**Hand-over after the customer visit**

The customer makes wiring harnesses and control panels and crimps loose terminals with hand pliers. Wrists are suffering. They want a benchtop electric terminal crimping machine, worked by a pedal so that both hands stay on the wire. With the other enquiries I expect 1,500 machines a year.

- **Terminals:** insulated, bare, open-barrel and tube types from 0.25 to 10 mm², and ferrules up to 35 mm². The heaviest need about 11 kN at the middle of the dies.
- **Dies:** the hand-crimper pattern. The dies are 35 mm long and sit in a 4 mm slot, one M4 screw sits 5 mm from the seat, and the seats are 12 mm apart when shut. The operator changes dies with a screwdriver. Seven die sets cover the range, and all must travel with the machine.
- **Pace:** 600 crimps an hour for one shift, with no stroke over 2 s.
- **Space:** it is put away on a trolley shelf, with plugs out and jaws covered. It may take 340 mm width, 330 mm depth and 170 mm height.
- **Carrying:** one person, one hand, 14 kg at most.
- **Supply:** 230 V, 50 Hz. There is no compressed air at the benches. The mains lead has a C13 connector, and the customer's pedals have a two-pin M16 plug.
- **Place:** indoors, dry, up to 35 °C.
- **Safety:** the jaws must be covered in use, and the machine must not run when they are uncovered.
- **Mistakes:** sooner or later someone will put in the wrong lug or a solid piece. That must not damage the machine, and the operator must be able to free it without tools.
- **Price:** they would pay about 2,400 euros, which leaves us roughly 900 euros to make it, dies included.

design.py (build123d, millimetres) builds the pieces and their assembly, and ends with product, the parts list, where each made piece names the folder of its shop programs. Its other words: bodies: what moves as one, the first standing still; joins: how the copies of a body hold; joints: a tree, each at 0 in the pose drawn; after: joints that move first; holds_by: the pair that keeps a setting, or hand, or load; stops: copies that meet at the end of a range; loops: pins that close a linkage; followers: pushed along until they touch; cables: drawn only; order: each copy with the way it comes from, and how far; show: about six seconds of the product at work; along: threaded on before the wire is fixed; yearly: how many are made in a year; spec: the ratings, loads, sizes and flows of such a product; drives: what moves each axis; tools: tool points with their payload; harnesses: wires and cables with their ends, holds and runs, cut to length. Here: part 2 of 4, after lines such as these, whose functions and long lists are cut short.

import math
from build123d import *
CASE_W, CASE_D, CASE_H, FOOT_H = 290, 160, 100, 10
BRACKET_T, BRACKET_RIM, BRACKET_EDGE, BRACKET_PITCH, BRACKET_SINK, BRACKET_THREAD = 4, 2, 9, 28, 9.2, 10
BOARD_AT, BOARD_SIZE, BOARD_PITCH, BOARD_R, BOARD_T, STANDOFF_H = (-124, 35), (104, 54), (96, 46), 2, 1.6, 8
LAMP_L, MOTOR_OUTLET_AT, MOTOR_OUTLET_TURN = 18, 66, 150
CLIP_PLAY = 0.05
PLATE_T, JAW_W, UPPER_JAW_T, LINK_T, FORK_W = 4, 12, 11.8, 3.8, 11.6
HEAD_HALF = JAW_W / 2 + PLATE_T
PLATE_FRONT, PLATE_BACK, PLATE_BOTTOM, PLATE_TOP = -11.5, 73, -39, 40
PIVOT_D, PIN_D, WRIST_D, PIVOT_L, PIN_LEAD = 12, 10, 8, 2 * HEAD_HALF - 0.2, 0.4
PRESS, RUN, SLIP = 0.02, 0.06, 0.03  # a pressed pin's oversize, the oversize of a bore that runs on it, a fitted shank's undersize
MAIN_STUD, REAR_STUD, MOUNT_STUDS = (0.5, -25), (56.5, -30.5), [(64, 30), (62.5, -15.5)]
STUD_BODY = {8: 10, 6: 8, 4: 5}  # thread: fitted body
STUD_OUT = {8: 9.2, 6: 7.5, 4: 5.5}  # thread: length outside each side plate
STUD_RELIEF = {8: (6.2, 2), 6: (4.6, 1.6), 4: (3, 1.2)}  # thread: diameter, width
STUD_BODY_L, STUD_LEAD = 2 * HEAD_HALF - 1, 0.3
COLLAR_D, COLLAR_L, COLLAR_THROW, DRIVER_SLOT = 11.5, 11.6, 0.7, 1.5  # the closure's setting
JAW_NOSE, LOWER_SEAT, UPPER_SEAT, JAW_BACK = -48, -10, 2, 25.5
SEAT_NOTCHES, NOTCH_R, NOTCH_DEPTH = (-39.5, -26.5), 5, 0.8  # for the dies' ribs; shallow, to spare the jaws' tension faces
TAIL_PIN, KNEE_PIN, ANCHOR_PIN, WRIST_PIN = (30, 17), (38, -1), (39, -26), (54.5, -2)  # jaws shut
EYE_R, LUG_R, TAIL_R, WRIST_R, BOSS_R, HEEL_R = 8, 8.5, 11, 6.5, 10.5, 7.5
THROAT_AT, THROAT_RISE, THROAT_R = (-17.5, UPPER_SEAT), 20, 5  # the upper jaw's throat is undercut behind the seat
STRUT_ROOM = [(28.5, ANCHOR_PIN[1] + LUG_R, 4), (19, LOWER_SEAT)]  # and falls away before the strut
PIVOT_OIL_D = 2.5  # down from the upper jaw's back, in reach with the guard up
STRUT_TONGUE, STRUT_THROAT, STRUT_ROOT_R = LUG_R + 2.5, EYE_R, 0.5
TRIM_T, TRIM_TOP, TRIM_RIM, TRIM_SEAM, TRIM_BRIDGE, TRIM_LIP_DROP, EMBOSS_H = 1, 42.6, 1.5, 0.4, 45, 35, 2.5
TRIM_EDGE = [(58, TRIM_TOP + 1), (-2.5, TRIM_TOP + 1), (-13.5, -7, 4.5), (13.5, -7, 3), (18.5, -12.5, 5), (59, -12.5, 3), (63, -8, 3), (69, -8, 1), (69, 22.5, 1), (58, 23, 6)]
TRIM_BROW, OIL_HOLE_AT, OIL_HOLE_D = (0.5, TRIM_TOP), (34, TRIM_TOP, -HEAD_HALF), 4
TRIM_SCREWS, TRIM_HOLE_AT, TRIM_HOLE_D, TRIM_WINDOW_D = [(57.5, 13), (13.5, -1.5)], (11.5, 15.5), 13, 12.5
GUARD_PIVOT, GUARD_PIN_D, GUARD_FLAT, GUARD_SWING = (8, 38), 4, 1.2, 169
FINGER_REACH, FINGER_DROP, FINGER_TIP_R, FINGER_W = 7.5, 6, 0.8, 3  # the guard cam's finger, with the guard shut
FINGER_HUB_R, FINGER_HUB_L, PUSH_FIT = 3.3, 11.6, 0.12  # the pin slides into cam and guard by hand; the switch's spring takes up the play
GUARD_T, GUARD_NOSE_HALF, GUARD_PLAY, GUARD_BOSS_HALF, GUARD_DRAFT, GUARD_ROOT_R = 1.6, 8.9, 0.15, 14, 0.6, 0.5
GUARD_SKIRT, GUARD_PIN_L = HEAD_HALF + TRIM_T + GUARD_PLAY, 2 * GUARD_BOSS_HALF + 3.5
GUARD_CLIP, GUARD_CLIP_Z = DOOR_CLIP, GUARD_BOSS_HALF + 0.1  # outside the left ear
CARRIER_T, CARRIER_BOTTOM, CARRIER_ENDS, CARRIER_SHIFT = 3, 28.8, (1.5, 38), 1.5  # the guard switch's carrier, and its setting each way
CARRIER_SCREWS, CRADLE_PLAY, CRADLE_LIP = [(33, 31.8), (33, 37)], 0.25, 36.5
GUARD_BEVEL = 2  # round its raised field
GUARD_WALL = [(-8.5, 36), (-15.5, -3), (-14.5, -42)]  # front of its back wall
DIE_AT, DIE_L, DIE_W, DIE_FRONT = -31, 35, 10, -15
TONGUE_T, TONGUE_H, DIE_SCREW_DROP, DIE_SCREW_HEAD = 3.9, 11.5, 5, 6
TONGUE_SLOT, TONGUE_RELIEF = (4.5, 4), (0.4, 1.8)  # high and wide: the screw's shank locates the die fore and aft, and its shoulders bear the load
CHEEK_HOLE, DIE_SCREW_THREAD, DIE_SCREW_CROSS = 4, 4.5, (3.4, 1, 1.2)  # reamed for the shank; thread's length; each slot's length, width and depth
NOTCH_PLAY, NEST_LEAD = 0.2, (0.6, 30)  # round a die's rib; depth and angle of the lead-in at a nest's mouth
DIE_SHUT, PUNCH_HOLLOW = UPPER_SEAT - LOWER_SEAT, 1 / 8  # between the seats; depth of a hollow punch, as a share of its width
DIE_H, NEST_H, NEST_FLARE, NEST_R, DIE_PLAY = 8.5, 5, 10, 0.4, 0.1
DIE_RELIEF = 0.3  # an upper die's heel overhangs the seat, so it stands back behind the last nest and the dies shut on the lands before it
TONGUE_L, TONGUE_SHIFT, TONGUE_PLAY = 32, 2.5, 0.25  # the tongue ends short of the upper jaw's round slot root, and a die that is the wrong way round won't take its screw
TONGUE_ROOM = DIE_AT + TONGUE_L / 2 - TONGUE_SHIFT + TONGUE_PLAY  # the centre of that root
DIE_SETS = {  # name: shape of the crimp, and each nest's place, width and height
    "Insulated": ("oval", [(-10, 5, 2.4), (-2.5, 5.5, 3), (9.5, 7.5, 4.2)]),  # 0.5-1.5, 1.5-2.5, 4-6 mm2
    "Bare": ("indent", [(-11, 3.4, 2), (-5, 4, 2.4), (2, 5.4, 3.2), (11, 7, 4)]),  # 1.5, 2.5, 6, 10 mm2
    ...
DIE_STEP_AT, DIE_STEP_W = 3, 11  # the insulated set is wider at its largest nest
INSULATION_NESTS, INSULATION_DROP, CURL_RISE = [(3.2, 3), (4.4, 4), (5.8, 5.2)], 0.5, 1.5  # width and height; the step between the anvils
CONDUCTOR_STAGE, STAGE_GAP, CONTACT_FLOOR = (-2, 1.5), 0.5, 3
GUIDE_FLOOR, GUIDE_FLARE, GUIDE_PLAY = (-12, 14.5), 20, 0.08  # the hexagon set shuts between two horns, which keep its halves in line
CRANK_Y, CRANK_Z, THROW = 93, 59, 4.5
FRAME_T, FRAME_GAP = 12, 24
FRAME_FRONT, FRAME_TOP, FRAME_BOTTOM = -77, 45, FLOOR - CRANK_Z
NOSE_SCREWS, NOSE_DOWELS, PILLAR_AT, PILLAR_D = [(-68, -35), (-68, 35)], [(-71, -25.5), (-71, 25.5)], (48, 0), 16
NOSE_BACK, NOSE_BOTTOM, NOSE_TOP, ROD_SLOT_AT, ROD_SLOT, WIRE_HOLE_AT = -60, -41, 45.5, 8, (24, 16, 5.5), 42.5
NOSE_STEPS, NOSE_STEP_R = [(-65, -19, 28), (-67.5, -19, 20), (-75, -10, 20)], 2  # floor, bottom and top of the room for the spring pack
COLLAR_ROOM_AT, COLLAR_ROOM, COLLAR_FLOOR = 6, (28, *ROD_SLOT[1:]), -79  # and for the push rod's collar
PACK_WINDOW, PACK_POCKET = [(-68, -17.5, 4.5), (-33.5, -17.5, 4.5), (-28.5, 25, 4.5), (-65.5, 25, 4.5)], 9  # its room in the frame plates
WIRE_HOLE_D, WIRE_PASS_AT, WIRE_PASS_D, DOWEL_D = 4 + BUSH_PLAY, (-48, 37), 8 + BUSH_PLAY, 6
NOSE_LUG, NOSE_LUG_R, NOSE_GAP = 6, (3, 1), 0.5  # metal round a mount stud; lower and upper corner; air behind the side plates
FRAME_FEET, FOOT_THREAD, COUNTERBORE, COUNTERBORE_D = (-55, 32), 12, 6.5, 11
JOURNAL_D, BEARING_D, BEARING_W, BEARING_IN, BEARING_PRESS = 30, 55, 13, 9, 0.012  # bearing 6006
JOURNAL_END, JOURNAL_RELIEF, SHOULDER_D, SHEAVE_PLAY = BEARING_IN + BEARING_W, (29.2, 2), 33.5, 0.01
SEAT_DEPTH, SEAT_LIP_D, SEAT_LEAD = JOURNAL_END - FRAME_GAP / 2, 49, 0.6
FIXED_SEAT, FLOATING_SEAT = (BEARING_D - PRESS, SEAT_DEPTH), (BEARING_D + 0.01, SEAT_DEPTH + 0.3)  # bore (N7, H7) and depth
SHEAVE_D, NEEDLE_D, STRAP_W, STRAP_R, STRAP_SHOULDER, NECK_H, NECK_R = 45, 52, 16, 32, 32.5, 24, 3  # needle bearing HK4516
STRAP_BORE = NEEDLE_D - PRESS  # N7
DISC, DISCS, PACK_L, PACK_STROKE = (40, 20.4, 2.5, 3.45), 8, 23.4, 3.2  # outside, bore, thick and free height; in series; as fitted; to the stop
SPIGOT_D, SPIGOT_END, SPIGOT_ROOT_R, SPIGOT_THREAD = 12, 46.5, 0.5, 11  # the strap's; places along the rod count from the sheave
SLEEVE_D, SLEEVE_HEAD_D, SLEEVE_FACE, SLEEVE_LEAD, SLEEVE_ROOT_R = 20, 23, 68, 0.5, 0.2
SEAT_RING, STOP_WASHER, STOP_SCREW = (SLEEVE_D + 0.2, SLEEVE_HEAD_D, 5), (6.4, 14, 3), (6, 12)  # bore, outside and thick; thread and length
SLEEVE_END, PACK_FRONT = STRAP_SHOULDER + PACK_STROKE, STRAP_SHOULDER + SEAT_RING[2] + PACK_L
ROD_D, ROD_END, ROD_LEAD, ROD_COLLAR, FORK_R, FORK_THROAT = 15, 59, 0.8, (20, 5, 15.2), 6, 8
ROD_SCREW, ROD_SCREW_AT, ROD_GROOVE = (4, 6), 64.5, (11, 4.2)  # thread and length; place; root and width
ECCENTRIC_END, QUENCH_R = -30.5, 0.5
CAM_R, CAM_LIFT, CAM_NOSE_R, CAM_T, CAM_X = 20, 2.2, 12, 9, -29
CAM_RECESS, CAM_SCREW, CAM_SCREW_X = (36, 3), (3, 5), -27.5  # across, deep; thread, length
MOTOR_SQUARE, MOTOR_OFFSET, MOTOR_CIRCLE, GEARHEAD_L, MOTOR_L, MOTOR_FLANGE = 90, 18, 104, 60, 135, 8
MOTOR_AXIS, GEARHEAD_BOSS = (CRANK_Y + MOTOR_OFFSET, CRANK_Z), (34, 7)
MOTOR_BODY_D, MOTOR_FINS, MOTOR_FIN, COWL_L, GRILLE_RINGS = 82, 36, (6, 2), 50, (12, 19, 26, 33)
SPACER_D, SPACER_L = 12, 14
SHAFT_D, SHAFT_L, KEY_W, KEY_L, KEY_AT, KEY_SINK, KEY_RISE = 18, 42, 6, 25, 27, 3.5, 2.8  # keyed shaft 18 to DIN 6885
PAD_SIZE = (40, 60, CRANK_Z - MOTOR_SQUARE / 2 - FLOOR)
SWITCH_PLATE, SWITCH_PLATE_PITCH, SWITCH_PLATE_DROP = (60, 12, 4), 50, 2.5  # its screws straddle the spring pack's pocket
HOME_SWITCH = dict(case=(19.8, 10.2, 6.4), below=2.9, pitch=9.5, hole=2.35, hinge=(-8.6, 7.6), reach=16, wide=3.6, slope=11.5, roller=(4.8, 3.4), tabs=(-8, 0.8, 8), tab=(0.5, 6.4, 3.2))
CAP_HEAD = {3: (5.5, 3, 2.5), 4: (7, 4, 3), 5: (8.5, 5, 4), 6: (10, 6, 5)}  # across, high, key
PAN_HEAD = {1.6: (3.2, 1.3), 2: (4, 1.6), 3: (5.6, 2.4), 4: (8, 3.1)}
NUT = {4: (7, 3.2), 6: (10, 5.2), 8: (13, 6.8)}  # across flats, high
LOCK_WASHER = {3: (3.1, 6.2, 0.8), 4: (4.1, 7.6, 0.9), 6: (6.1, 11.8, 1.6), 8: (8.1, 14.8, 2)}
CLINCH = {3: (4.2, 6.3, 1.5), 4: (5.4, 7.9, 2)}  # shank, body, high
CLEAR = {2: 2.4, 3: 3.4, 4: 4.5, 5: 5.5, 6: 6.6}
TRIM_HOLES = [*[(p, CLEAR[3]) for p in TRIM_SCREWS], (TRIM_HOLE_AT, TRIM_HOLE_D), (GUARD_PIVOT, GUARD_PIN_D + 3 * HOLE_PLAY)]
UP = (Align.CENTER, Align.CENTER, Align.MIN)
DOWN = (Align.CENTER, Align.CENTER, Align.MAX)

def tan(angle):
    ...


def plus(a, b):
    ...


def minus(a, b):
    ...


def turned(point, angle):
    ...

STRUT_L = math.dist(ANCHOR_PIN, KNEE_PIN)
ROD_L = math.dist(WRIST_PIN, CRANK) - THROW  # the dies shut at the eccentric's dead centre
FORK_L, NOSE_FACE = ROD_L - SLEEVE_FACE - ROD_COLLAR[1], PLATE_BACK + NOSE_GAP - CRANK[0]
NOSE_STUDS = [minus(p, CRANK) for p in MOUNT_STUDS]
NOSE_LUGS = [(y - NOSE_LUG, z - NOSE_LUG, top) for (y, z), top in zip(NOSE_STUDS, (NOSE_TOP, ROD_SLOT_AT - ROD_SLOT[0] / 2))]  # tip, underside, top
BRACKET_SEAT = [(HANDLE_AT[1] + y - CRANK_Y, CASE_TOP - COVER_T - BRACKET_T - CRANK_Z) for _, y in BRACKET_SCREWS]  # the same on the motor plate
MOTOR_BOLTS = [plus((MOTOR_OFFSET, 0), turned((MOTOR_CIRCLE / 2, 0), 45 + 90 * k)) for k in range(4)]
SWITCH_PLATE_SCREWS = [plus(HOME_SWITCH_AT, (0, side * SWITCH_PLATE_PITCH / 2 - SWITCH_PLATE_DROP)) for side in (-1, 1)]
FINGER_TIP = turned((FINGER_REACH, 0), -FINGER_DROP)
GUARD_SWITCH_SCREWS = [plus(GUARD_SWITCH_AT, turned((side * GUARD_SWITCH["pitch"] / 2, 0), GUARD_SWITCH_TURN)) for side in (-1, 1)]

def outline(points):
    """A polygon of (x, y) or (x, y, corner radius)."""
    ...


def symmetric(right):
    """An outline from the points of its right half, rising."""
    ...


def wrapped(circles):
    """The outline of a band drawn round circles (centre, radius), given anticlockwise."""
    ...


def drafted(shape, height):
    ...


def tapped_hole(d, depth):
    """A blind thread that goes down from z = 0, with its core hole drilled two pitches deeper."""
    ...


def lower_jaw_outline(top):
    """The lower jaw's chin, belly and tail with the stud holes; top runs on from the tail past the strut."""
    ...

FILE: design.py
def lower_cheek(tapped):
    """The die screw sinks into the left one and screws into the right one."""
    lug = plus(ANCHOR_PIN, (LUG_R, LUG_R))
    with BuildPart() as cheek:
        with BuildSketch():
            add(lower_jaw_outline([(lug[0], REAR_STUD[1] + HEEL_R, 2), (lug[0] - 4, lug[1], 4)]))
            with Locations(*[(x, LOWER_SEAT + NOTCH_R - NOTCH_DEPTH) for x in SEAT_NOTCHES]):
                Circle(NOTCH_R, mode=Mode.SUBTRACT)
            with Locations(ANCHOR_PIN):
                Circle((PIN_D + RUN) / 2, mode=Mode.SUBTRACT)
        extrude(amount=PLATE_T / 2, both=True)
        with Locations(Location((DIE_AT, LOWER_SEAT - DIE_SCREW_DROP, -PLATE_T / 2), (180, 0, 0))):
            if tapped:
                Hole(4 / 2)
            else:
                CounterSinkHole(CHEEK_HOLE / 2, DIE_SCREW_HEAD / 2, counter_sink_angle=90)
    return cheek.part


def make_lower_cheek_left():
    return lower_cheek(tapped=False)


def make_lower_cheek_right():
    return lower_cheek(tapped=True)


def make_lower_filler():
    under = ANCHOR_PIN[1] - EYE_R - 1
    with BuildPart() as filler:
        with BuildSketch():
            add(lower_jaw_outline([(51.5, REAR_STUD[1] + HEEL_R, 2), (46, under, 6), (STRUT_ROOM[0][0], under, 6)]))
            with Locations((DIE_AT + DIE_L / 2 + TONGUE_PLAY, LOWER_SEAT)):  # room for the die, which bears on the ground cheeks alone
                RectangleRounded(2 * DIE_L, 2 * TONGUE_H + 1, 2, align=(Align.MAX, Align.CENTER), mode=Mode.SUBTRACT)
            fillet(vertices().sort_by(Axis.X)[0], 0.8)
        extrude(amount=PLATE_T / 2, both=True)
    return filler.part


def make_upper_jaw():
    """Solid round the pivot, and slotted into two cheeks for the die and for the toggle link; both slots end in a drilled root. Its ground throat bears 700 N/mm2 at full force, and 800 if that is in the 25 mm2 nest."""
    with BuildPart() as jaw:
        with BuildSketch() as shape:
            add(outline([(JAW_NOSE, UPPER_SEAT, 1), THROAT_AT, plus(THROAT_AT, turned((2 * BOSS_R, 0), THROAT_RISE)), TAIL_PIN, (TAIL_PIN[0], JAW_BACK), (-9, JAW_BACK, 10), (JAW_NOSE, 11.5, 7)]))
            add(wrapped([((0, 0), BOSS_R), (TAIL_PIN, TAIL_R)]))
            fillet(shape.vertices().sort_by_distance((-BOSS_R, UPPER_SEAT, 0))[0], THROAT_R)
            fillet(shape.vertices().sort_by_distance((TAIL_PIN[0] - TAIL_R, JAW_BACK, 0))[0], 3)
            with Locations(*[(x, UPPER_SEAT - NOTCH_R + NOTCH_DEPTH) for x in SEAT_NOTCHES]):
                Circle(NOTCH_R, mode=Mode.SUBTRACT)
            for place, d in (((0, 0), PIVOT_D), (TAIL_PIN, PIN_D)):
                with Locations(place):
                    Circle((d + RUN) / 2, mode=Mode.SUBTRACT)
        extrude(amount=UPPER_JAW_T / 2, both=True)
        with BuildSketch(Plane.XZ):
            with Locations((TONGUE_ROOM - DIE_L / 2, 0)):
                SlotCenterToCenter(DIE_L, PLATE_T)
            with Locations((TAIL_PIN[0], 0)):
                SlotCenterToCenter(2 * TAIL_R, PLATE_T)
        extrude(amount=2 * JAW_BACK, both=True, mode=Mode.SUBTRACT)
        with Locations(Location((DIE_AT, UPPER_SEAT + DIE_SCREW_DROP, -UPPER_JAW_T / 2), (180, 0, 0))):
            Hole(4 / 2)
            CounterSinkHole(CHEEK_HOLE / 2, DIE_SCREW_HEAD / 2, UPPER_JAW_T / 2, counter_sink_angle=90)
        with Locations(Location((0, JAW_BACK, 0), (-90, 0, 0))):
            Hole(PIVOT_OIL_D / 2, JAW_BACK)
    return jaw.part


def make_toggle_link():  # origin at the knee
    tail, wrist = minus(TAIL_PIN, KNEE_PIN), minus(WRIST_PIN, KNEE_PIN)
    with BuildPart() as link:
        with BuildSketch():
            add(wrapped([((0, 0), EYE_R), (wrist, WRIST_R), (tail, EYE_R)]))
            with Locations((0, 0), tail):
                Circle(PIN_D / 2, mode=Mode.SUBTRACT)
            with Locations(wrist):
                Circle(WRIST_D / 2, mode=Mode.SUBTRACT)
        extrude(amount=LINK_T / 2, both=True)
    return link.part


def make_toggle_strut():  # a tongue on the anchor pin, a fork at the knee
    with BuildPart() as strut:
        with BuildSketch():
            with Locations((STRUT_L / 2, 0)):
                SlotCenterToCenter(STRUT_L, 2 * EYE_R)
            Circle(PIN_D / 2, mode=Mode.SUBTRACT)
            with Locations((STRUT_L, 0)):
                Circle((PIN_D + RUN) / 2, mode=Mode.SUBTRACT)
        extrude(amount=FORK_W / 2, both=True)
        with BuildSketch(Plane.XZ):
            with GridLocations(0, LINK_T + FORK_W, 1, 2):
                RectangleRounded(2 * STRUT_TONGUE, FORK_W, STRUT_ROOT_R)
            with Locations((STRUT_L, 0)):
                SlotCenterToCenter(2 * STRUT_THROAT, PLATE_T)
        extrude(amount=EYE_R, both=True, mode=Mode.SUBTRACT)
    return strut.part


def plain_pin(d, length, lead=PIN_LEAD):
    with BuildPart() as pin:
        Cylinder(d / 2, length)
        chamfer(pin.edges().filter_by(GeomType.CIRCLE), lead)
    return pin.part


def grooved(shaft, root, start, width):
    """A shaft with a groove toward each end, which begins that far from its middle."""
    with BuildPart() as part:
        add(shaft)
        with Locations((0, 0, start), (0, 0, -start - width)):
            add(ring(root, 2 * root, width), mode=Mode.SUBTRACT)
    return part.part


def clipped_pin(d, length, clip, start):  # grooves for DIN 6799 clips
    root, _, t = clip
    return grooved(plain_pin(d, length), root, start, t + CLIP_PLAY)


def make_pivot_pin():
    return plain_pin(PIVOT_D + PRESS, PIVOT_L)


def make_toggle_pin():
    return plain_pin(PIN_D + PRESS, FORK_W)


def make_wrist_pin():
    return plain_pin(WRIST_D + PRESS, FORK_W)


def tie_stud(d):
    """A stud with a fitted body inside the head, and a thread with its relief at each end."""
    with BuildPart() as stud:
        add(plain_pin(d, 2 * (HEAD_HALF + STUD_OUT[d]), (d - STUD_RELIEF[d][0]) / 2))
        add(plain_pin(STUD_BODY[d] - SLIP, STUD_BODY_L, STUD_LEAD))
    return grooved(stud.part, STUD_RELIEF[d][0], STUD_BODY_L / 2, STUD_RELIEF[d][1])


def make_main_stud():
    """The lower jaw rides on its eccentric collar. 
     The jaw tilts back about as far as the collar draws it forward,
    so the nests stay within 0.1 of their punches. The collar locks itself, and the nuts clamp it."""
    with BuildPart() as stud:
        add(tie_stud(8))
        with Locations((COLLAR_THROW, 0)):
            Cylinder((COLLAR_D - SLIP) / 2, COLLAR_L)
        with Locations((0, 0, -HEAD_HALF - STUD_OUT[8])):  # screwdriver slot in its left end, in line with the throw
            Box(COLLAR_D, DRIVER_SLOT, DRIVER_SLOT, align=UP, mode=Mode.SUBTRACT)
    return stud.part


def make_rear_stud():
    return tie_stud(6)


def make_mount_stud():
    return tie_stud(4)


# ---------------------------------------------------------------- dies
def punch_level(kind, w, h):
    """Above the lower seat: where a nest's walls begin to flare and its punch ends. Hexagon dies meet half way."""
    if kind == "hexagon":
        return DIE_SHUT / 2
    return NEST_H + {"trapezoid": h / 2, "oval": h / 2 - w * PUNCH_HOLLOW, "indent": h / 2 + w / 8, "curl": CURL_RISE}[kind]


def die_stages(name):
    """A set's nests as (place, level, width, height): for the conductor, and for the insulation where it has a stage of its own."""
    kind, nests = DIE_SETS[name]
    first = [(x, punch_level(kind, w, h), w, h) for x, w, h in nests]
    second = [(x, level + (w - wide) * PUNCH_HOLLOW + INSULATION_DROP, wide, high) for (x, level, w, _), (wide, high) in zip(first, INSULATION_NESTS)]
    return first, second if kind == "curl" else []


def die_guide(way, play, lift):
    """What lies between the hexagon set's horns, widening up (1) or down (-1) from where the halves meet."""
    (fore, back), rows = GUIDE_FLOOR, [(DIE_SHUT / 2 + way * rise, rise * tan(GUIDE_FLARE) - play) for rise in (lift, DIE_SHUT / 2)]
    (near, narrow), (far, wide) = rows
    return outline([(fore - narrow, near, NEST_R), (back + narrow, near, NEST_R), (back + wide, far), (fore - wide, far)][::way])


def nest_section(kind, w, h):
    """The lower die's part of a crimp, w wide and h high, whose punch ends on y = 0."""
    deep = h - w * PUNCH_HOLLOW
    with BuildSketch() as shape:
        if kind == "oval":
            add(symmetric([(w / 2, -deep, h / 2), (w / 2, 0)]))
        elif kind == "hexagon":
            add(symmetric([(w / 4, -h / 2, NEST_R), (w / 2, 0)]))
        elif kind == "trapezoid":
            add(symmetric([(w / 2 - h * tan(NEST_FLARE), -h, NEST_R), (w / 2, 0)]))
        elif kind == "curl":  # two lobes roll the barrel's wings in
            lobe = 0.28 * w
            Rectangle(w, deep - lobe, align=(Align.CENTER, Align.MAX))
            with Locations((0, lobe - deep)), GridLocations(w - 2 * lobe, 0, 2, 1):
                Circle(lobe)
        else:  # h is what the indent leaves
            with Locations((0, -h - w / 4)):
                SlotOverall(2 * DIE_H, w, rotation=90, align=(Align.MIN, Align.CENTER))
        add(symmetric([(w / 2, 0), (w / 2 + DIE_H * tan(NEST_FLARE), DIE_H)]))
    return shape.sketch


def tongue_outline():
    fore, back = -TONGUE_L / 2 - TONGUE_SHIFT, TONGUE_L / 2 - TONGUE_SHIFT
    return outline([(fore, 0), (fore, -5, 2), (-8, -TONGUE_H, 3), (back, -TONGUE_H, 3), (back, 0)])


def tongue_slot():
    with BuildSketch() as slot:
        with Locations((0, -DIE_SCREW_DROP)):
            SlotOverall(*TONGUE_SLOT, rotation=90)
    return slot.sketch


def die_ribs():
    """They lie in the seat's notches, and bring the tongue's slot before its screw."""
    with BuildSketch() as ribs:
        with Locations(*[(x - DIE_AT, NOTCH_R - NOTCH_DEPTH) for x in SEAT_NOTCHES]):
            Circle(NOTCH_R - NOTCH_PLAY)
        Rectangle(DIE_L, NOTCH_R, align=(Align.CENTER, Align.MAX), mode=Mode.INTERSECT)
    return ribs.sketch


def die_blank(name, height):
    """Tongue and body of a die; the seat is y = 0 and the working side +y."""
    with BuildPart() as blank:
        extrude(tongue_outline(), TONGUE_T / 2, both=True)
        extrude(tongue_slot(), TONGUE_T, both=True, mode=Mode.SUBTRACT)
        with BuildSketch(Plane.YZ):  # grinding reliefs under the shoulders
            with Locations((-sum(TONGUE_RELIEF) / 2, 0)), GridLocations(0, TONGUE_T + 0.6, 1, 2):
                Circle((TONGUE_RELIEF[1] - TONGUE_RELIEF[0]) / 2)
        extrude(amount=DIE_L, both=True, mode=Mode.SUBTRACT)
        with Locations((DIE_L / 2, 0)):
            Box(DIE_L / 2 - DIE_FRONT, height, DIE_W, align=(Align.MAX, Align.MIN, Align.CENTER))
            if name == "Insulated":
                Box(DIE_L / 2 - DIE_STEP_AT, height, DIE_STEP_W, align=(Align.MAX, Align.MIN, Align.CENTER))
        extrude(die_ribs(), DIE_W / 2, both=True)
        if name == "Insulated":
            extrude(die_ribs().split(Plane.YZ.offset(DIE_STEP_AT)), DIE_STEP_W / 2, both=True)
        if name == "Open barrel":
            with BuildSketch(Plane.YZ):
                with Locations((CONTACT_FLOOR, CONDUCTOR_STAGE[0])):
                    RectangleRounded(height, DIE_W, 1, align=(Align.MIN, Align.MAX))
            extrude(amount=DIE_L, both=True, mode=Mode.SUBTRACT)
    return blank.part


def nest_row(kind, nests):
    """What is cut out of a lower die."""
    with BuildSketch() as row:
        for x, level, w, h in nests:
            with Locations((x, level)):
                add(nest_section(kind, w, h))
            if kind != "hexagon":
                depth = min(NEST_LEAD[0], DIE_H - level)
                half = w / 2 + (DIE_H - depth - level) * tan(NEST_FLARE)
                with Locations((x, DIE_H)):
                    add(symmetric([(half, -depth), (half + 2 * depth * tan(NEST_LEAD[1]), depth)]))
        if kind == "hexagon":
            add(die_guide(1, 0, 0))
    return row.sketch


def punch_row(kind, nests):
    """What is left of an upper die."""
    land, heel = DIE_SHUT - DIE_H - DIE_PLAY, Plane.YZ.offset(nests[-1][0])
    with BuildSketch() as row:
        with Locations((0, land)):
            Rectangle(2 * DIE_L, 2 * DIE_SHUT, align=(Align.CENTER, Align.MAX))
        if kind == "hexagon":
            add(die_guide(-1, GUIDE_PLAY, DIE_PLAY))
        relieved = Pos(0, -DIE_RELIEF) * row.sketch
        split(bisect_by=heel, keep=Keep.BOTTOM)
        add(relieved)
        if kind != "hexagon":
            for x, level, w, _ in nests:
                with Locations((x, 0)):
                    Rectangle(w - 2 * DIE_PLAY, DIE_SHUT - level, align=(Align.CENTER, Align.MIN))
        fillet(vertices().filter_by(lambda v: 0 < v.Y < land + 0.01 and abs(v.X) < DIE_L / 2), NEST_R / 2 if kind == "hexagon" else NEST_R)
        for x, level, w, h in nests:
            with Locations((x, DIE_SHUT - level)):
                if kind == "hexagon":
                    add(nest_section(kind, w, h), mode=Mode.SUBTRACT)
                elif kind == "indent":
                    Circle(w / 4)
                elif kind in ("oval", "curl"):
                    half, hollow = w / 2 - DIE_PLAY, w * PUNCH_HOLLOW
                    radius = (half**2 + hollow**2) / (2 * hollow)
                    with Locations((0, radius - hollow)):
                        Circle(radius, mode=Mode.SUBTRACT)
    return row.sketch


def make_lower_die(name="Insulated"):
    kind, (conductor, insulation) = DIE_SETS[name][0], die_stages(name)
    with BuildPart() as die:
        add(die_blank(name, DIE_H))
        extrude(nest_row(kind, conductor), DIE_STEP_W, both=True, mode=Mode.SUBTRACT)
        if insulation:
            extrude(Plane.XY.offset(CONDUCTOR_STAGE[1]) * nest_row(kind, insulation), DIE_W, dir=(0, 0, 1), mode=Mode.SUBTRACT)
    return die.part


def make_upper_die(name="Insulated"):
    kind, (conductor, insulation) = DIE_SETS[name][0], die_stages(name)
    between = Plane.XY.offset(CONDUCTOR_STAGE[1] + STAGE_GAP if insulation else DIE_STEP_W)
    with BuildPart() as die:
        extrude(between * punch_row(kind, conductor), 2 * DIE_STEP_W, dir=(0, 0, -1))
        if insulation:
            extrude(between * punch_row(kind, insulation), DIE_W, dir=(0, 0, 1))
        add(die_blank(name, DIE_SHUT), mode=Mode.INTERSECT)
        if insulation:  # it is fitted turned over, so it has the other hand
            mirror(about=Plane.XY, mode=Mode.REPLACE)
    return die.part


def make_die_screw():  # its plain shank fits the left cheek and the die's tongue, and only its tip is threaded
    length, width, depth = DIE_SCREW_CROSS
    with BuildPart() as screw:
        Cone(DIE_SCREW_HEAD / 2, 0, DIE_SCREW_HEAD / 2, align=UP)
        add(make_rod(CHEEK_HOLE - SLIP, JAW_W, PIN_LEAD))
        with BuildSketch():  # two milled slots for a cross recess
            with PolarLocations(0, 2, angular_range=180):
                SlotOverall(length, width)
        extrude(amount=depth, mode=Mode.SUBTRACT)
    return screw.part


# ---------------------------------------------------------------- head covers and guard
def head_cover_form(inset):
    """The body over which the right cover is pressed, with its raised field: to its outer face, or inset to its inner one."""
    level, (u, v), (rear_u, rear_v) = TRIM_T - inset, TRIM_SCREWS[1], TRIM_SCREWS[0]
    plan = [(95, -40), (95, TRIM_TOP), (*TRIM_BROW, 4), plus(TRIM_BROW, turned((-50, 0), TRIM_LIP_DROP)), (-40, -40)]
    field = [(85, 39), (33, 39, 12), (0, 29, 5), (-8.5, -3, 4), (u - 5.5, -3, 4), (u - 3, v + 4.3, 4.3), (u + 3, v + 4.3, 4.3), (u + 7, -8, 4), (85, -8),
             (85, rear_v - 5.2), (rear_u - 5.2, rear_v - 5.2, 5), (rear_u - 5.2, rear_v + 5.2, 5), (85, rear_v + 5.2)]
    with BuildPart() as form:
        with BuildSketch(Plane.XY.offset(level)):
            add(outline(plan))
            if inset:
                offset(amount=-inset, kind=Kind.INTERSECTION)
        extrude(amount=-30 - level)
        fillet(form.faces().sort_by(Axis.Z)[-1].edges().filter_by_position(Axis.Y, TRIM_TOP / 2, 2 * TRIM_TOP), TRIM_T + level)
        with BuildSketch(Plane.XY.offset(level)):
            add(outline([(*p, 4)[:3] for p in field]))
            if inset:
                offset(amount=-inset * tan(22.5), kind=Kind.INTERSECTION)
        extrude(amount=EMBOSS_H, taper=45)
        fillet(form.faces().filter_by(Plane.XY).sort_by(Axis.Z)[1].inner_wires().edges(), 0.5 + inset)
        with Locations((*TRIM_HOLE_AT, level)):
            root = TRIM_HOLE_D / 2 + 0.2 + inset * tan(22.5)
            Cone(root, root + EMBOSS_H, EMBOSS_H, align=UP, mode=Mode.SUBTRACT)
        fillet(form.faces().sort_by(Axis.Z)[-1].edges(), 0.3 + level)
    return form.part


def head_cover(bridge):
    with BuildPart() as cover:
        add(head_cover_form(0))
        add(head_cover_form(TRIM_T), mode=Mode.SUBTRACT)
        with BuildSketch():
            add(outline(TRIM_EDGE))
            for place, d in TRIM_HOLES:
                with Locations(place):
                    Circle(d / 2, mode=Mode.SUBTRACT)
        extrude(amount=2 * HEAD_HALF, both=True, mode=Mode.INTERSECT)
        reach = TRIM_RIM + TRIM_SEAM - 2 * HEAD_HALF
        rim = [(-20, reach), (TRIM_BRIDGE, reach), (TRIM_BRIDGE, -TRIM_RIM, 1)] if bridge else [(-20, -TRIM_RIM)]
        extrude(Plane.XZ * outline([*rim, (80, -TRIM_RIM), (80, HEAD_HALF), (-20, HEAD_HALF)]), 2 * TRIM_TOP, both=True, mode=Mode.INTERSECT)
    return cover.part


def make_head_cover_right():  # it carries the bridge, which butts on the left cover
    with BuildPart() as cover:
        add(head_cover(bridge=True))
        with Locations(Location(OIL_HOLE_AT, (90, 0, 0))):  # oil hole over the toggle
            Cylinder(OIL_HOLE_D / 2, 4 * TRIM_T, mode=Mode.SUBTRACT)
    return cover.part


def make_head_cover_left():
    with BuildPart() as cover:
        mirror(head_cover(bridge=False), Plane.XY)
    return cover.part


def guard_wedge(half, x):
    """All that lies within half of the middle plane at x, widening toward the back by the draft."""
    with BuildPart() as wedge:
        extrude(Plane.XZ * outline([(-70, 0), (30, 0), *[(end, half + (end - x) * tan(GUARD_DRAFT)) for end in (30, -70)]]), 60, both=True)
    return wedge.part


def guard_nose(inset):
    """The right half of the guard's beak, running on past its back wall; inset gives the room inside."""
    with BuildPart() as nose:
        with BuildSketch():
            with BuildLine():
                FilletPolyline((0, 37.5), (-66, 24), (-63, -17.5), radius=12)
                ThreePointArc((-63, -17.5), (-46, -30.5), (-22, -45))
                Polyline((-22, -45), (0, -50), (0, 37.5))
            make_face()
            if inset:
                offset(amount=-inset, kind=Kind.INTERSECTION)
        extrude(amount=HEAD_HALF, taper=1)
        add(guard_wedge(GUARD_NOSE_HALF - inset, 0), mode=Mode.INTERSECT)
        fillet(nose.faces().sort_by(Axis.Z)[-1].edges(), 2 - inset)
    return nose.part

def guard_room():
    """The right half of what the guard closes in: the jaws, the head's front edge and the cover's raised field."""
    inner = [plus(p, (GUARD_T, 0)) for p in GUARD_WALL]
    head = [(-12, 50), (-12, inner[0][1]), *inner[:2], (-12.7, -50), (30, -50), (30, 50)]
    field = [(-7.8, 29), (-13.6, -3), (-13.6, -5), (30, -5.5), (30, 36.5)]
    with BuildPart() as room:
        for shape, half in ((head, GUARD_SKIRT), (field, GUARD_SKIRT + EMBOSS_H)):
            with BuildPart() as pocket:
                extrude(outline(shape), 2 * half, dir=(0, 0, 1))
                add(guard_wedge(half, inner[1][0]), mode=Mode.INTERSECT)
                if shape is field:
                    chamfer(pocket.faces().sort_by(Axis.Z)[-1].edges(), GUARD_BEVEL - GUARD_T * (1 - tan(22.5)))
                else:
                    fillet(pocket.faces().sort_by(Axis.Z)[-1].edges(), GUARD_ROOT_R)
        with Locations((PLATE_FRONT, -34)):  # a rib that rests on the side plate
            Box(2, GUARD_T, 2 * GUARD_SKIRT, align=(Align.MAX, Align.CENTER, Align.MIN), mode=Mode.SUBTRACT)
        add(guard_nose(GUARD_T))
        with BuildSketch(Plane.YZ.offset(inner[1][0] + GUARD_T)):  # the slot's way through the back wall
            with Locations((inner[1][1], 0)):
                SlotOverall(2 * GUARD_SKIRT - 0.2, 13, rotation=90)
        extrude(amount=-6, taper=1)
        split(bisect_by=Plane.XY)
    return room.part


def make_guard():
    top, _, bottom = GUARD_WALL
    back_edge = [(-2.5, -6.5), (1, 24, 8), (11.5, 30.5, 2), (13, 34.5)]
    with BuildPart() as field:
        add(drafted(outline([(-9.2, 30.5), (-15.2, -3), (-15.1, -6.5), *back_edge]), GUARD_SKIRT + EMBOSS_H + GUARD_T))
        rim = field.faces().sort_by(Axis.Z)[-1].edges()
        chamfer([*rim.sort_by(Axis.X)[:3], rim.sort_by(Axis.Y)[-2:].sort_by(SortBy.LENGTH)[-1]], GUARD_BEVEL)
    skirt = [*GUARD_WALL, (-5.5, bottom[1], 1), (-5, -36, 3), (-8.5, -29, 8), (-7.5, -19, 8), *back_edge, (13, 42.5, 5), (-4.5, 42, 4)]
    with BuildPart() as guard:
        add(guard_nose(0))
        extrude(outline([(-70, 45), (top[0] + 1, 45), *[plus(p, (1, 0)) for p in GUARD_WALL], (-70, bottom[1])][::-1]), HEAD_HALF, taper=1, mode=Mode.INTERSECT)
        add(drafted(outline(skirt), GUARD_SKIRT + GUARD_T))  # the skirt laps the head's front edge and rises to the pivot ear
        add(field.part)
        with Locations(GUARD_PIVOT):
            Cylinder(GUARD_PIN_D / 2 + GUARD_T, GUARD_BOSS_HALF, align=UP)
        add(guard_room(), mode=Mode.SUBTRACT)
        slot = [(-70, 9), (-70, -2.5), (-63.5, -2.5), (-58, -10, 9), (-14.5, -9.5, 6.5), (-14.5, 4.5, 6.5), (-40, 2, 40), (-54, 2, 25)]
        extrude(outline(slot), 2 * HEAD_HALF, mode=Mode.SUBTRACT)  # the terminal goes in here
        mirror(about=Plane.XY)
        with Locations(GUARD_PIVOT):
            add(keyed_pin(PUSH_FIT), mode=Mode.SUBTRACT)
    return guard.part


def keyed_pin(play=0):
    """The flat keys the pin to the guard's left ear and to the guard cam."""
    with BuildPart() as pin:
        add(plain_pin(GUARD_PIN_D + play, GUARD_PIN_L))
        with Locations((GUARD_FLAT, 0, 0)):
            Box(GUARD_PIN_D, GUARD_PIN_D, GUARD_PIN_L, align=(Align.MIN, Align.CENTER, Align.MAX), mode=Mode.SUBTRACT)
    return pin.part


def make_guard_pin():  # it is pushed in from the right until the end of its flat meets the cam, and kept by a clip
    root, _, t = GUARD_CLIP
    with BuildPart() as pin:
        add(keyed_pin())
        with Locations((0, 0, -GUARD_CLIP_Z - t - CLIP_PLAY)):  # groove for a DIN 6799 clip
            add(ring(root, 2 * root, t + CLIP_PLAY), mode=Mode.SUBTRACT)
    return pin.part


def make_guard_cam():  # it lies between the side plates
    with BuildPart() as cam:
        with BuildSketch():
            Circle(FINGER_HUB_R)
        extrude(amount=FINGER_HUB_L / 2, both=True, taper=GUARD_DRAFT)
        extrude(wrapped([((0, 0), FINGER_HUB_R - FINGER_TIP_R / 2), (FINGER_TIP, FINGER_TIP_R)]), FINGER_W / 2, both=True)
        add(keyed_pin(PUSH_FIT), mode=Mode.SUBTRACT)
    return cam.part


def make_switch_carrier():  # slotted to set the guard switch against its cam, which lies in its cradle while the pin is out
    (fore, back), cradle = CARRIER_ENDS, FINGER_HUB_R + CRADLE_PLAY
    wall, floor = GUARD_PIVOT[0] + CARRIER_SHIFT + cradle, GUARD_PIVOT[1] - cradle
    lip = [(GUARD_PIVOT[0] - FINGER_HUB_R, floor, 2), (fore + 1.5, CRADLE_LIP, 0.5), (fore, CRADLE_LIP, 0.5)]
    with BuildPart() as carrier:
        with BuildSketch():
            add(outline([(fore, CARRIER_BOTTOM, 1), (back, CARRIER_BOTTOM, 1), (back, PLATE_TOP, 1), (wall, PLATE_TOP, 1), (wall, floor, FINGER_HUB_R), *lip]))
            with Locations(*CARRIER_SCREWS):
                SlotCenterToCenter(2 * CARRIER_SHIFT, CLEAR[2], mode=Mode.SUBTRACT)
            with Locations(*GUARD_SWITCH_SCREWS):
                Circle(1.6 / 2, mode=Mode.SUBTRACT)
        extrude(amount=CARRIER_T / 2, both=True)
    return carrier.part


# ---------------------------------------------------------------- drive
def bearing_seat(d, depth):
    """A bore that goes down from z = 0, with its lead-in."""
    with BuildPart() as seat:
        Cylinder(d / 2, depth, align=DOWN)
        Cone(d / 2, d / 2 + SEAT_LEAD, SEAT_LEAD, align=DOWN)
    return seat.part


def frame_plate(edge, seat, inner_side):
    """A frame plate about its middle plane, with the 6006 housing seat open to its inner side (1 or -1)."""
    with BuildPart() as plate:
        with BuildSketch():
            add(outline(edge))
            Circle(SEAT_LIP_D / 2, mode=Mode.SUBTRACT)
            with Locations(*NOSE_DOWELS):
                Circle(DOWEL_D / 2, mode=Mode.SUBTRACT)
        extrude(amount=FRAME_T / 2, both=True)
        with Locations(Plane((0, 0, inner_side * FRAME_T / 2), z_dir=(0, 0, inner_side))):
            add(bearing_seat(*seat), mode=Mode.SUBTRACT)
        with Locations(*[Location((y, FRAME_BOTTOM, 0), (90, 0, 0)) for y in FRAME_FEET]):
            add(tapped_hole(5, FOOT_THREAD), mode=Mode.SUBTRACT)
    return plate.part


def make_motor_plate():
    back = MOTOR_OFFSET + MOTOR_SQUARE / 2
    rear, fore = plus(BRACKET_SEAT[-1], (BRACKET_EDGE, 0)), minus(BRACKET_SEAT[0], (BRACKET_EDGE, 0))
    pad = [(rear[0] + BRACKET_T, FRAME_TOP), rear, fore, (fore[0] - BRACKET_T, FRAME_TOP)]  # milled for the handle bracket
    with BuildPart() as plate:
        add(frame_plate([(FRAME_FRONT, FRAME_BOTTOM, 2), (back, FRAME_BOTTOM, 2), (back, FRAME_TOP, 4), *pad, (FRAME_FRONT, FRAME_TOP, 2)], FIXED_SEAT, 1))
        with Locations(*[Location((*p, 0), (-90, 0, 0)) for p in BRACKET_SEAT]):
            add(tapped_hole(4, BRACKET_THREAD), mode=Mode.SUBTRACT)
        for places, d in (([*NOSE_SCREWS, PILLAR_AT, *MOTOR_BOLTS], 6), (SWITCH_PLATE_SCREWS, 3), ([WIRE_PASS_AT], WIRE_PASS_D)):
            with Locations(*places):
                Hole(d / 2)
        extrude(Plane.XY.offset(FRAME_T / 2) * outline(PACK_WINDOW), -PACK_POCKET, mode=Mode.SUBTRACT)
    return plate.part


def make_bearing_plate():
    back = PILLAR_AT[0] + 11
    with BuildPart() as plate:
        add(frame_plate([(FRAME_FRONT, FRAME_BOTTOM, 2), (42, FRAME_BOTTOM, 4), (back, -10, 10), (back, 10, 10), (20, 34, 20), (-55, FRAME_TOP, 10), (FRAME_FRONT, FRAME_TOP, 2)], FLOATING_SEAT, -1))
        with Locations(*[(*p, FRAME_T / 2) for p in (*NOSE_SCREWS, PILLAR_AT)]):
            CounterBoreHole(CLEAR[6] / 2, COUNTERBORE_D / 2, COUNTERBORE)
        extrude(outline(PACK_WINDOW), FRAME_T, both=True, mode=Mode.SUBTRACT)  # a key reaches the rod's screw through it
    return plate.part


def make_nose_block():
    """It spaces the frame plates; the head's side plates stand clear of its face, and the fitted studs in its two lugs alone locate them."""
    with BuildPart() as block:
        extrude(outline([(NOSE_FACE, NOSE_BOTTOM), (NOSE_BACK, NOSE_BOTTOM), (NOSE_BACK, NOSE_TOP), (NOSE_FACE, NOSE_TOP)]), FRAME_GAP / 2, both=True)
        for tip, low, high in NOSE_LUGS:
            extrude(outline([(tip, low, NOSE_LUG_R[0]), (NOSE_FACE, low), (NOSE_FACE, high), (tip, high, NOSE_LUG_R[1])]), JAW_W / 2, both=True)
        for places, d in ((NOSE_STUDS, STUD_BODY[4]), (NOSE_SCREWS, CLEAR[6]), (NOSE_DOWELS, DOWEL_D - PRESS)):
            with Locations(*places):
                Hole(d / 2)
        with BuildSketch(Plane.YZ.offset(NOSE_BACK)):  # ways for the push rod and the guard switch's wires
            with Locations((ROD_SLOT_AT, 0)):
                RectangleRounded(*ROD_SLOT)
            with Locations((WIRE_HOLE_AT, 0)):
                Circle(WIRE_HOLE_D / 2)
        extrude(amount=-45, mode=Mode.SUBTRACT)
        with BuildSketch(Plane.YZ.offset(COLLAR_FLOOR)):
            with Locations((COLLAR_ROOM_AT, 0)):
                RectangleRounded(*COLLAR_ROOM)
        extrude(amount=NOSE_BACK - COLLAR_FLOOR, mode=Mode.SUBTRACT)
        with BuildSketch():
            for floor, low, high in NOSE_STEPS:
                with Locations((floor, low)):
                    RectangleRounded(-floor, high - low, NOSE_STEP_R, align=Align.MIN)
        extrude(amount=FRAME_GAP / 2, both=True, mode=Mode.SUBTRACT)
    return block.part


def spacer(d, length):
    with BuildPart() as part:
        add(make_rod(d, length, PIN_LEAD))
        Hole(CLEAR[6] / 2)
    return part.part


def make_frame_pillar():
    return spacer(PILLAR_D, FRAME_GAP)


def make_motor_spacer():
    return spacer(SPACER_D, SPACER_L)


def make_motor_pad():  # it backs the overhung gear motor against a knock
    with BuildPart() as pad:
        with BuildSketch():
            RectangleRounded(*PAD_SIZE[:2], 3)
        extrude(amount=PAD_SIZE[2])
    return pad.part


def make_eccentric():  # shaft seats 6006, keyed hub 18
    root, width = JOURNAL_RELIEF
    with BuildPart() as eccentric:
        add(plain_pin(JOURNAL_D + BEARING_PRESS, 2 * JOURNAL_END, SEAT_LEAD))
        with BuildSketch(Plane.XZ):  # grinding reliefs
            with Locations((root / 2, 0)), GridLocations(0, 2 * BEARING_IN + width, 1, 2):
                RectangleRounded(width, width, QUENCH_R, align=(Align.MIN, Align.CENTER))
        revolve(mode=Mode.SUBTRACT)
        with Locations((0, 0, ECCENTRIC_END)):  # the bearing slips over the cam's seat
            add(make_rod(JOURNAL_D - SLIP, -ECCENTRIC_END - JOURNAL_END + 2 * SEAT_LEAD, SEAT_LEAD))
        Cylinder(SHOULDER_D / 2, 2 * BEARING_IN)
        with Locations((THROW, 0)):
            add(plain_pin(SHEAVE_D - SHEAVE_PLAY, STRAP_W, SEAT_LEAD))
        fillet(eccentric.edges(Select.NEW), QUENCH_R)
        with BuildSketch():
            Circle(SHAFT_D / 2)
            RectangleRounded(SHAFT_D / 2 + KEY_RISE, KEY_W, QUENCH_R, align=(Align.MIN, Align.CENTER))
        extrude(amount=-ECCENTRIC_END, both=True, mode=Mode.SUBTRACT)
    return eccentric.part


def strap_outline():
    return wrapped([((0, 0), STRAP_R), *[((NECK_R - STRAP_SHOULDER, side * NECK_H / 2), NECK_R) for side in (1, -1)]])


def make_strap():  # its shoulder bears the seat ring, and its spigot guides the spring sleeve
    with BuildPart() as strap:
        extrude(strap_outline(), STRAP_W / 2, both=True)
        with Locations(Location((-STRAP_SHOULDER, 0, 0), (0, -90, 0))):
            Cylinder((SPIGOT_D - SLIP) / 2, SPIGOT_END - STRAP_SHOULDER, align=UP)
        fillet(strap.edges().filter_by(GeomType.CIRCLE).sort_by(Axis.X)[1], SPIGOT_ROOT_R)
        with Locations((0, 0, STRAP_W / 2)):
            add(bearing_seat(STRAP_BORE, STRAP_W), mode=Mode.SUBTRACT)
        with Locations(Location((-SPIGOT_END, 0, 0), (0, -90, 0))):
            add(tapped_hole(STOP_SCREW[0], SPIGOT_THREAD), mode=Mode.SUBTRACT)
    return strap.part


def make_spring_sleeve():  # origin at the sheave; the discs press its inner shoulder against the stop washer, and the push rod plugs into its head
    guide, socket, stem, head, lead = SPIGOT_D / 2, ROD_D / 2, SLEEVE_D / 2, SLEEVE_HEAD_D / 2, SLEEVE_LEAD
    outside = [(stem - lead, SLEEVE_END), (stem, SLEEVE_END + lead), (stem, PACK_FRONT, SLEEVE_ROOT_R), (head, PACK_FRONT), (head, SLEEVE_FACE - lead), (head - lead, SLEEVE_FACE)]
    inside = [(socket + lead, SLEEVE_FACE), (socket, SLEEVE_FACE - lead), (socket, SPIGOT_END, QUENCH_R), (guide, SPIGOT_END), (guide, SLEEVE_END + lead), (guide + lead, SLEEVE_END)]
    with BuildPart() as sleeve:
        revolve(Plane.XZ * outline([*outside, *inside]), Axis.Z)
        with Locations(Location((0, 0, ROD_SCREW_AT), (0, 90, 0))):
            Cylinder(ROD_SCREW[0] / 2, SLEEVE_HEAD_D, align=UP, mode=Mode.SUBTRACT)
    return sleeve.part


def make_seat_ring():
    return ring(*SEAT_RING)


def make_stop_washer():
    return ring(*STOP_WASHER)


def make_push_rod():  # origin at the wrist pin; its collar stands on the spring sleeve, so its length needs no setting
    across, thick, flats = ROD_COLLAR
    with BuildPart() as rod:
        with BuildSketch(Plane.YZ.offset(FORK_L)):  # two flats let the collar through the nose block
            Circle(across / 2)
            Rectangle(2 * across, flats, mode=Mode.INTERSECT)
        extrude(amount=thick)
        with Locations(Location((FORK_L, 0, 0), (0, 90, 0))):
            Cylinder((ROD_D - SLIP) / 2, ROD_L - ROD_END - FORK_L, align=UP)
        chamfer(rod.edges().sort_by(Axis.X)[-1], ROD_LEAD)
        extrude(outline([(-WRIST_R, -WRIST_R, FORK_R), (FORK_L, -WRIST_R), (FORK_L, WRIST_R), (-WRIST_R, WRIST_R, FORK_R)]), FORK_W / 2, both=True)
        with Locations(Location((ROD_L - ROD_SCREW_AT - ROD_GROOVE[1] / 2, 0, 0), (0, 90, 0))):  # the screw in this groove draws it back
            add(ring(ROD_GROOVE[0], 2 * ROD_D, ROD_GROOVE[1]), mode=Mode.SUBTRACT)
        Hole((WRIST_D + RUN) / 2)
        Box(2 * FORK_THROAT, 2 * WRIST_R, PLATE_T, mode=Mode.SUBTRACT)
    return rod.part


def cam_outline():  # its nose lies opposite the throw
    return wrapped([((0, 0), CAM_R), ((CAM_NOSE_R - CAM_R - CAM_LIFT, 0), CAM_NOSE_R)])


def make_home_cam():
    with BuildPart() as cam:
        extrude(cam_outline(), CAM_T / 2, both=True)
        Hole(JOURNAL_D / 2)
        with Locations((0, 0, -CAM_T / 2)):  # the track overhangs the gearhead's boss
            Cylinder(CAM_RECESS[0] / 2, CAM_RECESS[1], align=UP, mode=Mode.SUBTRACT)
        with Locations(Location((0, 0, CAM_SCREW_X - CAM_X), (0, 90, 0))):  # beside the roller's track; at home it faces the back
            Cylinder(CAM_SCREW[0] / 2, CAM_R, align=UP, mode=Mode.SUBTRACT)
    return cam.part


def make_switch_plate():  # slotted to set the home switch against its cam
    with BuildPart() as plate:
        with BuildSketch():
            with Locations((SWITCH_PLATE_DROP, 0)):
                RectangleRounded(*SWITCH_PLATE[:2], 2)
                with GridLocations(SWITCH_PLATE_PITCH, 0, 2, 1):
                    SlotOverall(CLEAR[3] + 2, CLEAR[3], rotation=90, mode=Mode.SUBTRACT)
            with GridLocations(HOME_SWITCH["pitch"], 0, 2, 1):
                Circle(2 / 2, mode=Mode.SUBTRACT)
        extrude(amount=SWITCH_PLATE[2] / 2, both=True)
    return plate.part


def make_control_board():
    with BuildPart() as board:
        with BuildSketch():
            RectangleRounded(*BOARD_SIZE, BOARD_R)
            with GridLocations(*BOARD_PITCH, 2, 2):
                Circle(3.2 / 2, mode=Mode.SUBTRACT)
        extrude(amount=BOARD_T)
    return board.part


# ---------------------------------------------------------------- bought: fasteners and bearings
def ring(bore, outside, height):
    with BuildPart() as part:
        with BuildSketch():
            Circle(outside / 2)
            Circle(bore / 2, mode=Mode.SUBTRACT)
        extrude(amount=height)
    return part.part


def key_socket(across, depth):
    with BuildPart() as socket:
        with BuildSketch():
            RegularPolygon(across / 2, 6, major_radius=False)
        extrude(amount=-depth)
    return socket.part


def shank(d, length):
    with BuildPart() as part:
        Cylinder(d / 2, length, align=DOWN)
        chamfer(part.edges().sort_by(Axis.Z)[0], d / 10)
    return part.part


def make_cap_screw(d, length):
    across, high, key = CAP_HEAD[d]
    with BuildPart() as screw:
        Cylinder(across / 2, high, align=UP)
        chamfer(screw.edges().sort_by(Axis.Z)[-1], d / 12)
        add(shank(d, length))
        with Locations((0, 0, high)):
            add(key_socket(key, 0.55 * high), mode=Mode.SUBTRACT)
    return screw.part


def make_pan_screw(d, length):
    across, high = PAN_HEAD[d]
    with BuildPart() as screw:
        Cylinder(across / 2, high, align=UP)
        fillet(screw.edges().sort_by(Axis.Z)[-1], 0.58 * high)
        add(shank(d, length))
        for plane in (Plane.XZ, Plane.YZ):  # cross recess
            extrude(plane * outline([(-d / 2, high), (-d / 6, high / 3), (d / 6, high / 3), (d / 2, high)]), d / 9, both=True, mode=Mode.SUBTRACT)
    return screw.part


def make_sunk_screw(d, length, across, key):
    with BuildPart() as screw:
        Cone(d / 2, across / 2, (across - d) / 2, align=DOWN)
        add(shank(d, length))
        add(key_socket(key, 0.45 * d), mode=Mode.SUBTRACT)
    return screw.part


def make_set_screw(d, length):
    with BuildPart() as screw:
        add(shank(d, length))
        add(key_socket(d / 2, d / 2), mode=Mode.SUBTRACT)
    return screw.part


def make_nut(d, across, high):
    with BuildPart() as nut:
        with BuildSketch():
            RegularPolygon(across / 2, 6, major_radius=False)
        extrude(amount=high)
        corner = 0.6 * across
        section = [(d / 2, 0), (across / 2, 0), (corner, across / 16), (corner, high - across / 16), (across / 2, high), (d / 2, high)]
        revolve(Plane.XZ * outline(section), Axis.Z, mode=Mode.INTERSECT)
    return nut.part


def make_panel_nut(d, across, high):
    with BuildPart() as nut:
        with BuildSketch():
            RegularPolygon(across / 2, 6, major_radius=False)
            Circle(d / 2, mode=Mode.SUBTRACT)
        extrude(amount=high)
    return nut.part


def make_lock_nut():
    with BuildPart() as nut:
        add(ring(4, 6.6, 5))
        fillet(nut.edges().group_by(Axis.Z)[-1].sort_by(SortBy.RADIUS)[-1], 0.7)
        add(make_nut(4, *NUT[4]))
    return nut.part


def make_lock_washer(d):
    bore, outside, t = LOCK_WASHER[d]
    with BuildPart() as washer:
        add(ring(bore, outside, t))
        with Locations(Location((outside / 2, 0, t / 2), (30, 0, 0))):
            Box(outside * 0.7, d / 20, 4 * t, mode=Mode.SUBTRACT)
    return washer.part


def make_e_clip(groove, outside, t):
    with BuildPart() as clip:
        add(ring(groove, outside, t))
        extrude(outline([(0, -0.4 * groove), (outside, -0.6 * groove), (outside, 0.6 * groove), (0, 0.4 * groove)]), t, mode=Mode.SUBTRACT)
    return clip.part


def make_disc_spring():
    """As preloaded, about its middle; its inner edge is the high one."""
    outside, bore, t, _ = DISC
    half = PACK_L / DISCS / 2
    with BuildPart() as disc:
        revolve(Plane.XZ * outline([(bore / 2, half), (bore / 2, half - t), (outside / 2, -half), (outside / 2, t - half)]), Axis.Z)
    return disc.part


def make_clinch_nut(d):
    neck, body, high = CLINCH[d]
    with BuildPart() as nut:
        Cylinder(body / 2, high, align=UP)
        Cylinder(neck / 2, 0.9, align=DOWN)
        Hole(d / 2)
    return nut.part


def make_rod(d, length, lead):
    with BuildPart() as rod:
        with Locations((0, 0, length / 2)):
            add(plain_pin(d, length, lead))
    return rod.part


def make_key():
    with BuildPart() as key:
        with BuildSketch():
            SlotOverall(KEY_L, KEY_W)
        extrude(amount=KEY_W)
        chamfer(key.faces().sort_by(Axis.Z)[-1].edges(), 0.25)
    return key.part


def make_needle_cup():  # a drawn cup is oversize until its housing rounds it
    with BuildPart() as cup:
        add(ring(SHEAVE_D + 1, NEEDLE_D + PRESS, STRAP_W))
        with Locations((0, 0, STRAP_W / 2)):
            Cylinder(NEEDLE_D / 2 - 1, STRAP_W - 2, mode=Mode.SUBTRACT)
    return cup.part


def make_needles():
    with BuildPart() as needles:
        with Locations((0, 0, 1.1)):
            add(ring(SHEAVE_D + 1.5, SHEAVE_D + 3.75, STRAP_W - 2.2))
        with Locations((0, 0, STRAP_W / 2)), PolarLocations(SHEAVE_D / 2 + 1.25, 45):
            Cylinder(1.24, STRAP_W - 3.6)
    return needles.part


def make_foot():
    with BuildPart() as foot:
        Cone(17 / 2, 20 / 2, FOOT_H, align=DOWN)
        fillet(foot.edges().sort_by(Axis.Z)[0], 1.1)
        Hole(4.3 / 2)
        with Locations((0, 0, -2.8)):
            Cylinder(9 / 2, FOOT_H, align=DOWN, mode=Mode.SUBTRACT)
            Cylinder(10.6 / 2, 1, align=UP, mode=Mode.SUBTRACT)  # the washer is moulded in
    return foot.part


# ---------------------------------------------------------------- bought: gear motor, about its shaft, mounting face on z = 0
def motor_square():
    with BuildSketch() as shape:
        with Locations((MOTOR_OFFSET, 0)):
            RectangleRounded(MOTOR_SQUARE, MOTOR_SQUARE, 7)
        with Locations(*MOTOR_BOLTS):
            Circle(CLEAR[6] / 2, mode=Mode.SUBTRACT)
    return shape.sketch


def motor_outlet():
    """Where the leads leave their grommet."""
    return Pos(MOTOR_OFFSET, 0, -MOTOR_OUTLET_AT) * Rot(0, 0, MOTOR_OUTLET_TURN) * Rot(0, 90, 0) * Pos(0, 0, MOTOR_SQUARE / 2 + 3)


def make_gearhead():
    with BuildPart() as gearhead:
        extrude(motor_square(), -GEARHEAD_L)
        Cylinder(GEARHEAD_BOSS[0] / 2, GEARHEAD_BOSS[1], align=UP)
        Cylinder(SHAFT_D / 2 + 0.02, 40, mode=Mode.SUBTRACT)
        with Locations((0, 0, -14)):
            Cylinder(SHAFT_D, 6.1, mode=Mode.SUBTRACT)
    return gearhead.part


def make_motor():
    end = Plane(origin=(MOTOR_OFFSET, 0, -MOTOR_L))
    with BuildPart() as motor:
        with Locations(end):  # the fan's cowl, which blows forward between the fins
            Cylinder(MOTOR_SQUARE / 2, COWL_L, align=UP)
        fillet(motor.edges().sort_by(Axis.Z)[0], 7)
        with Locations(end):
            for r in GRILLE_RINGS:
                add(ring(2 * r - 4, 2 * r + 4, 3), mode=Mode.SUBTRACT)
            with PolarLocations(0, 3, angular_range=180):
                Box(2 * GRILLE_RINGS[-1] + 6, 3, 3, align=UP)
        with BuildSketch(end.offset(COWL_L)):
            Circle(MOTOR_BODY_D / 2)
            with PolarLocations(MOTOR_BODY_D / 2, MOTOR_FINS):
                Rectangle(*MOTOR_FIN)
        extrude(amount=MOTOR_L - COWL_L)
        extrude(motor_square(), -MOTOR_FLANGE)
        with Locations(motor_outlet()):
            Cylinder(6, MOTOR_SQUARE / 2, align=DOWN)
    return motor.part


def make_gearhead_shaft():
    with BuildPart() as shaft:
        with Locations((0, 0, -19.9)):
            add(make_rod(SHAFT_D - 0.02, SHAFT_L + 19.9, 0.5))
        with Locations((0, 0, -14)):  # its shoulder inside the gearhead
            Cylinder(SHAFT_D - 0.5, 6)
        with Locations(Location((SHAFT_D / 2 - KEY_SINK, 0, KEY_AT), (0, 90, 0))):
            add(make_key(), mode=Mode.SUBTRACT)
    return shaft.part
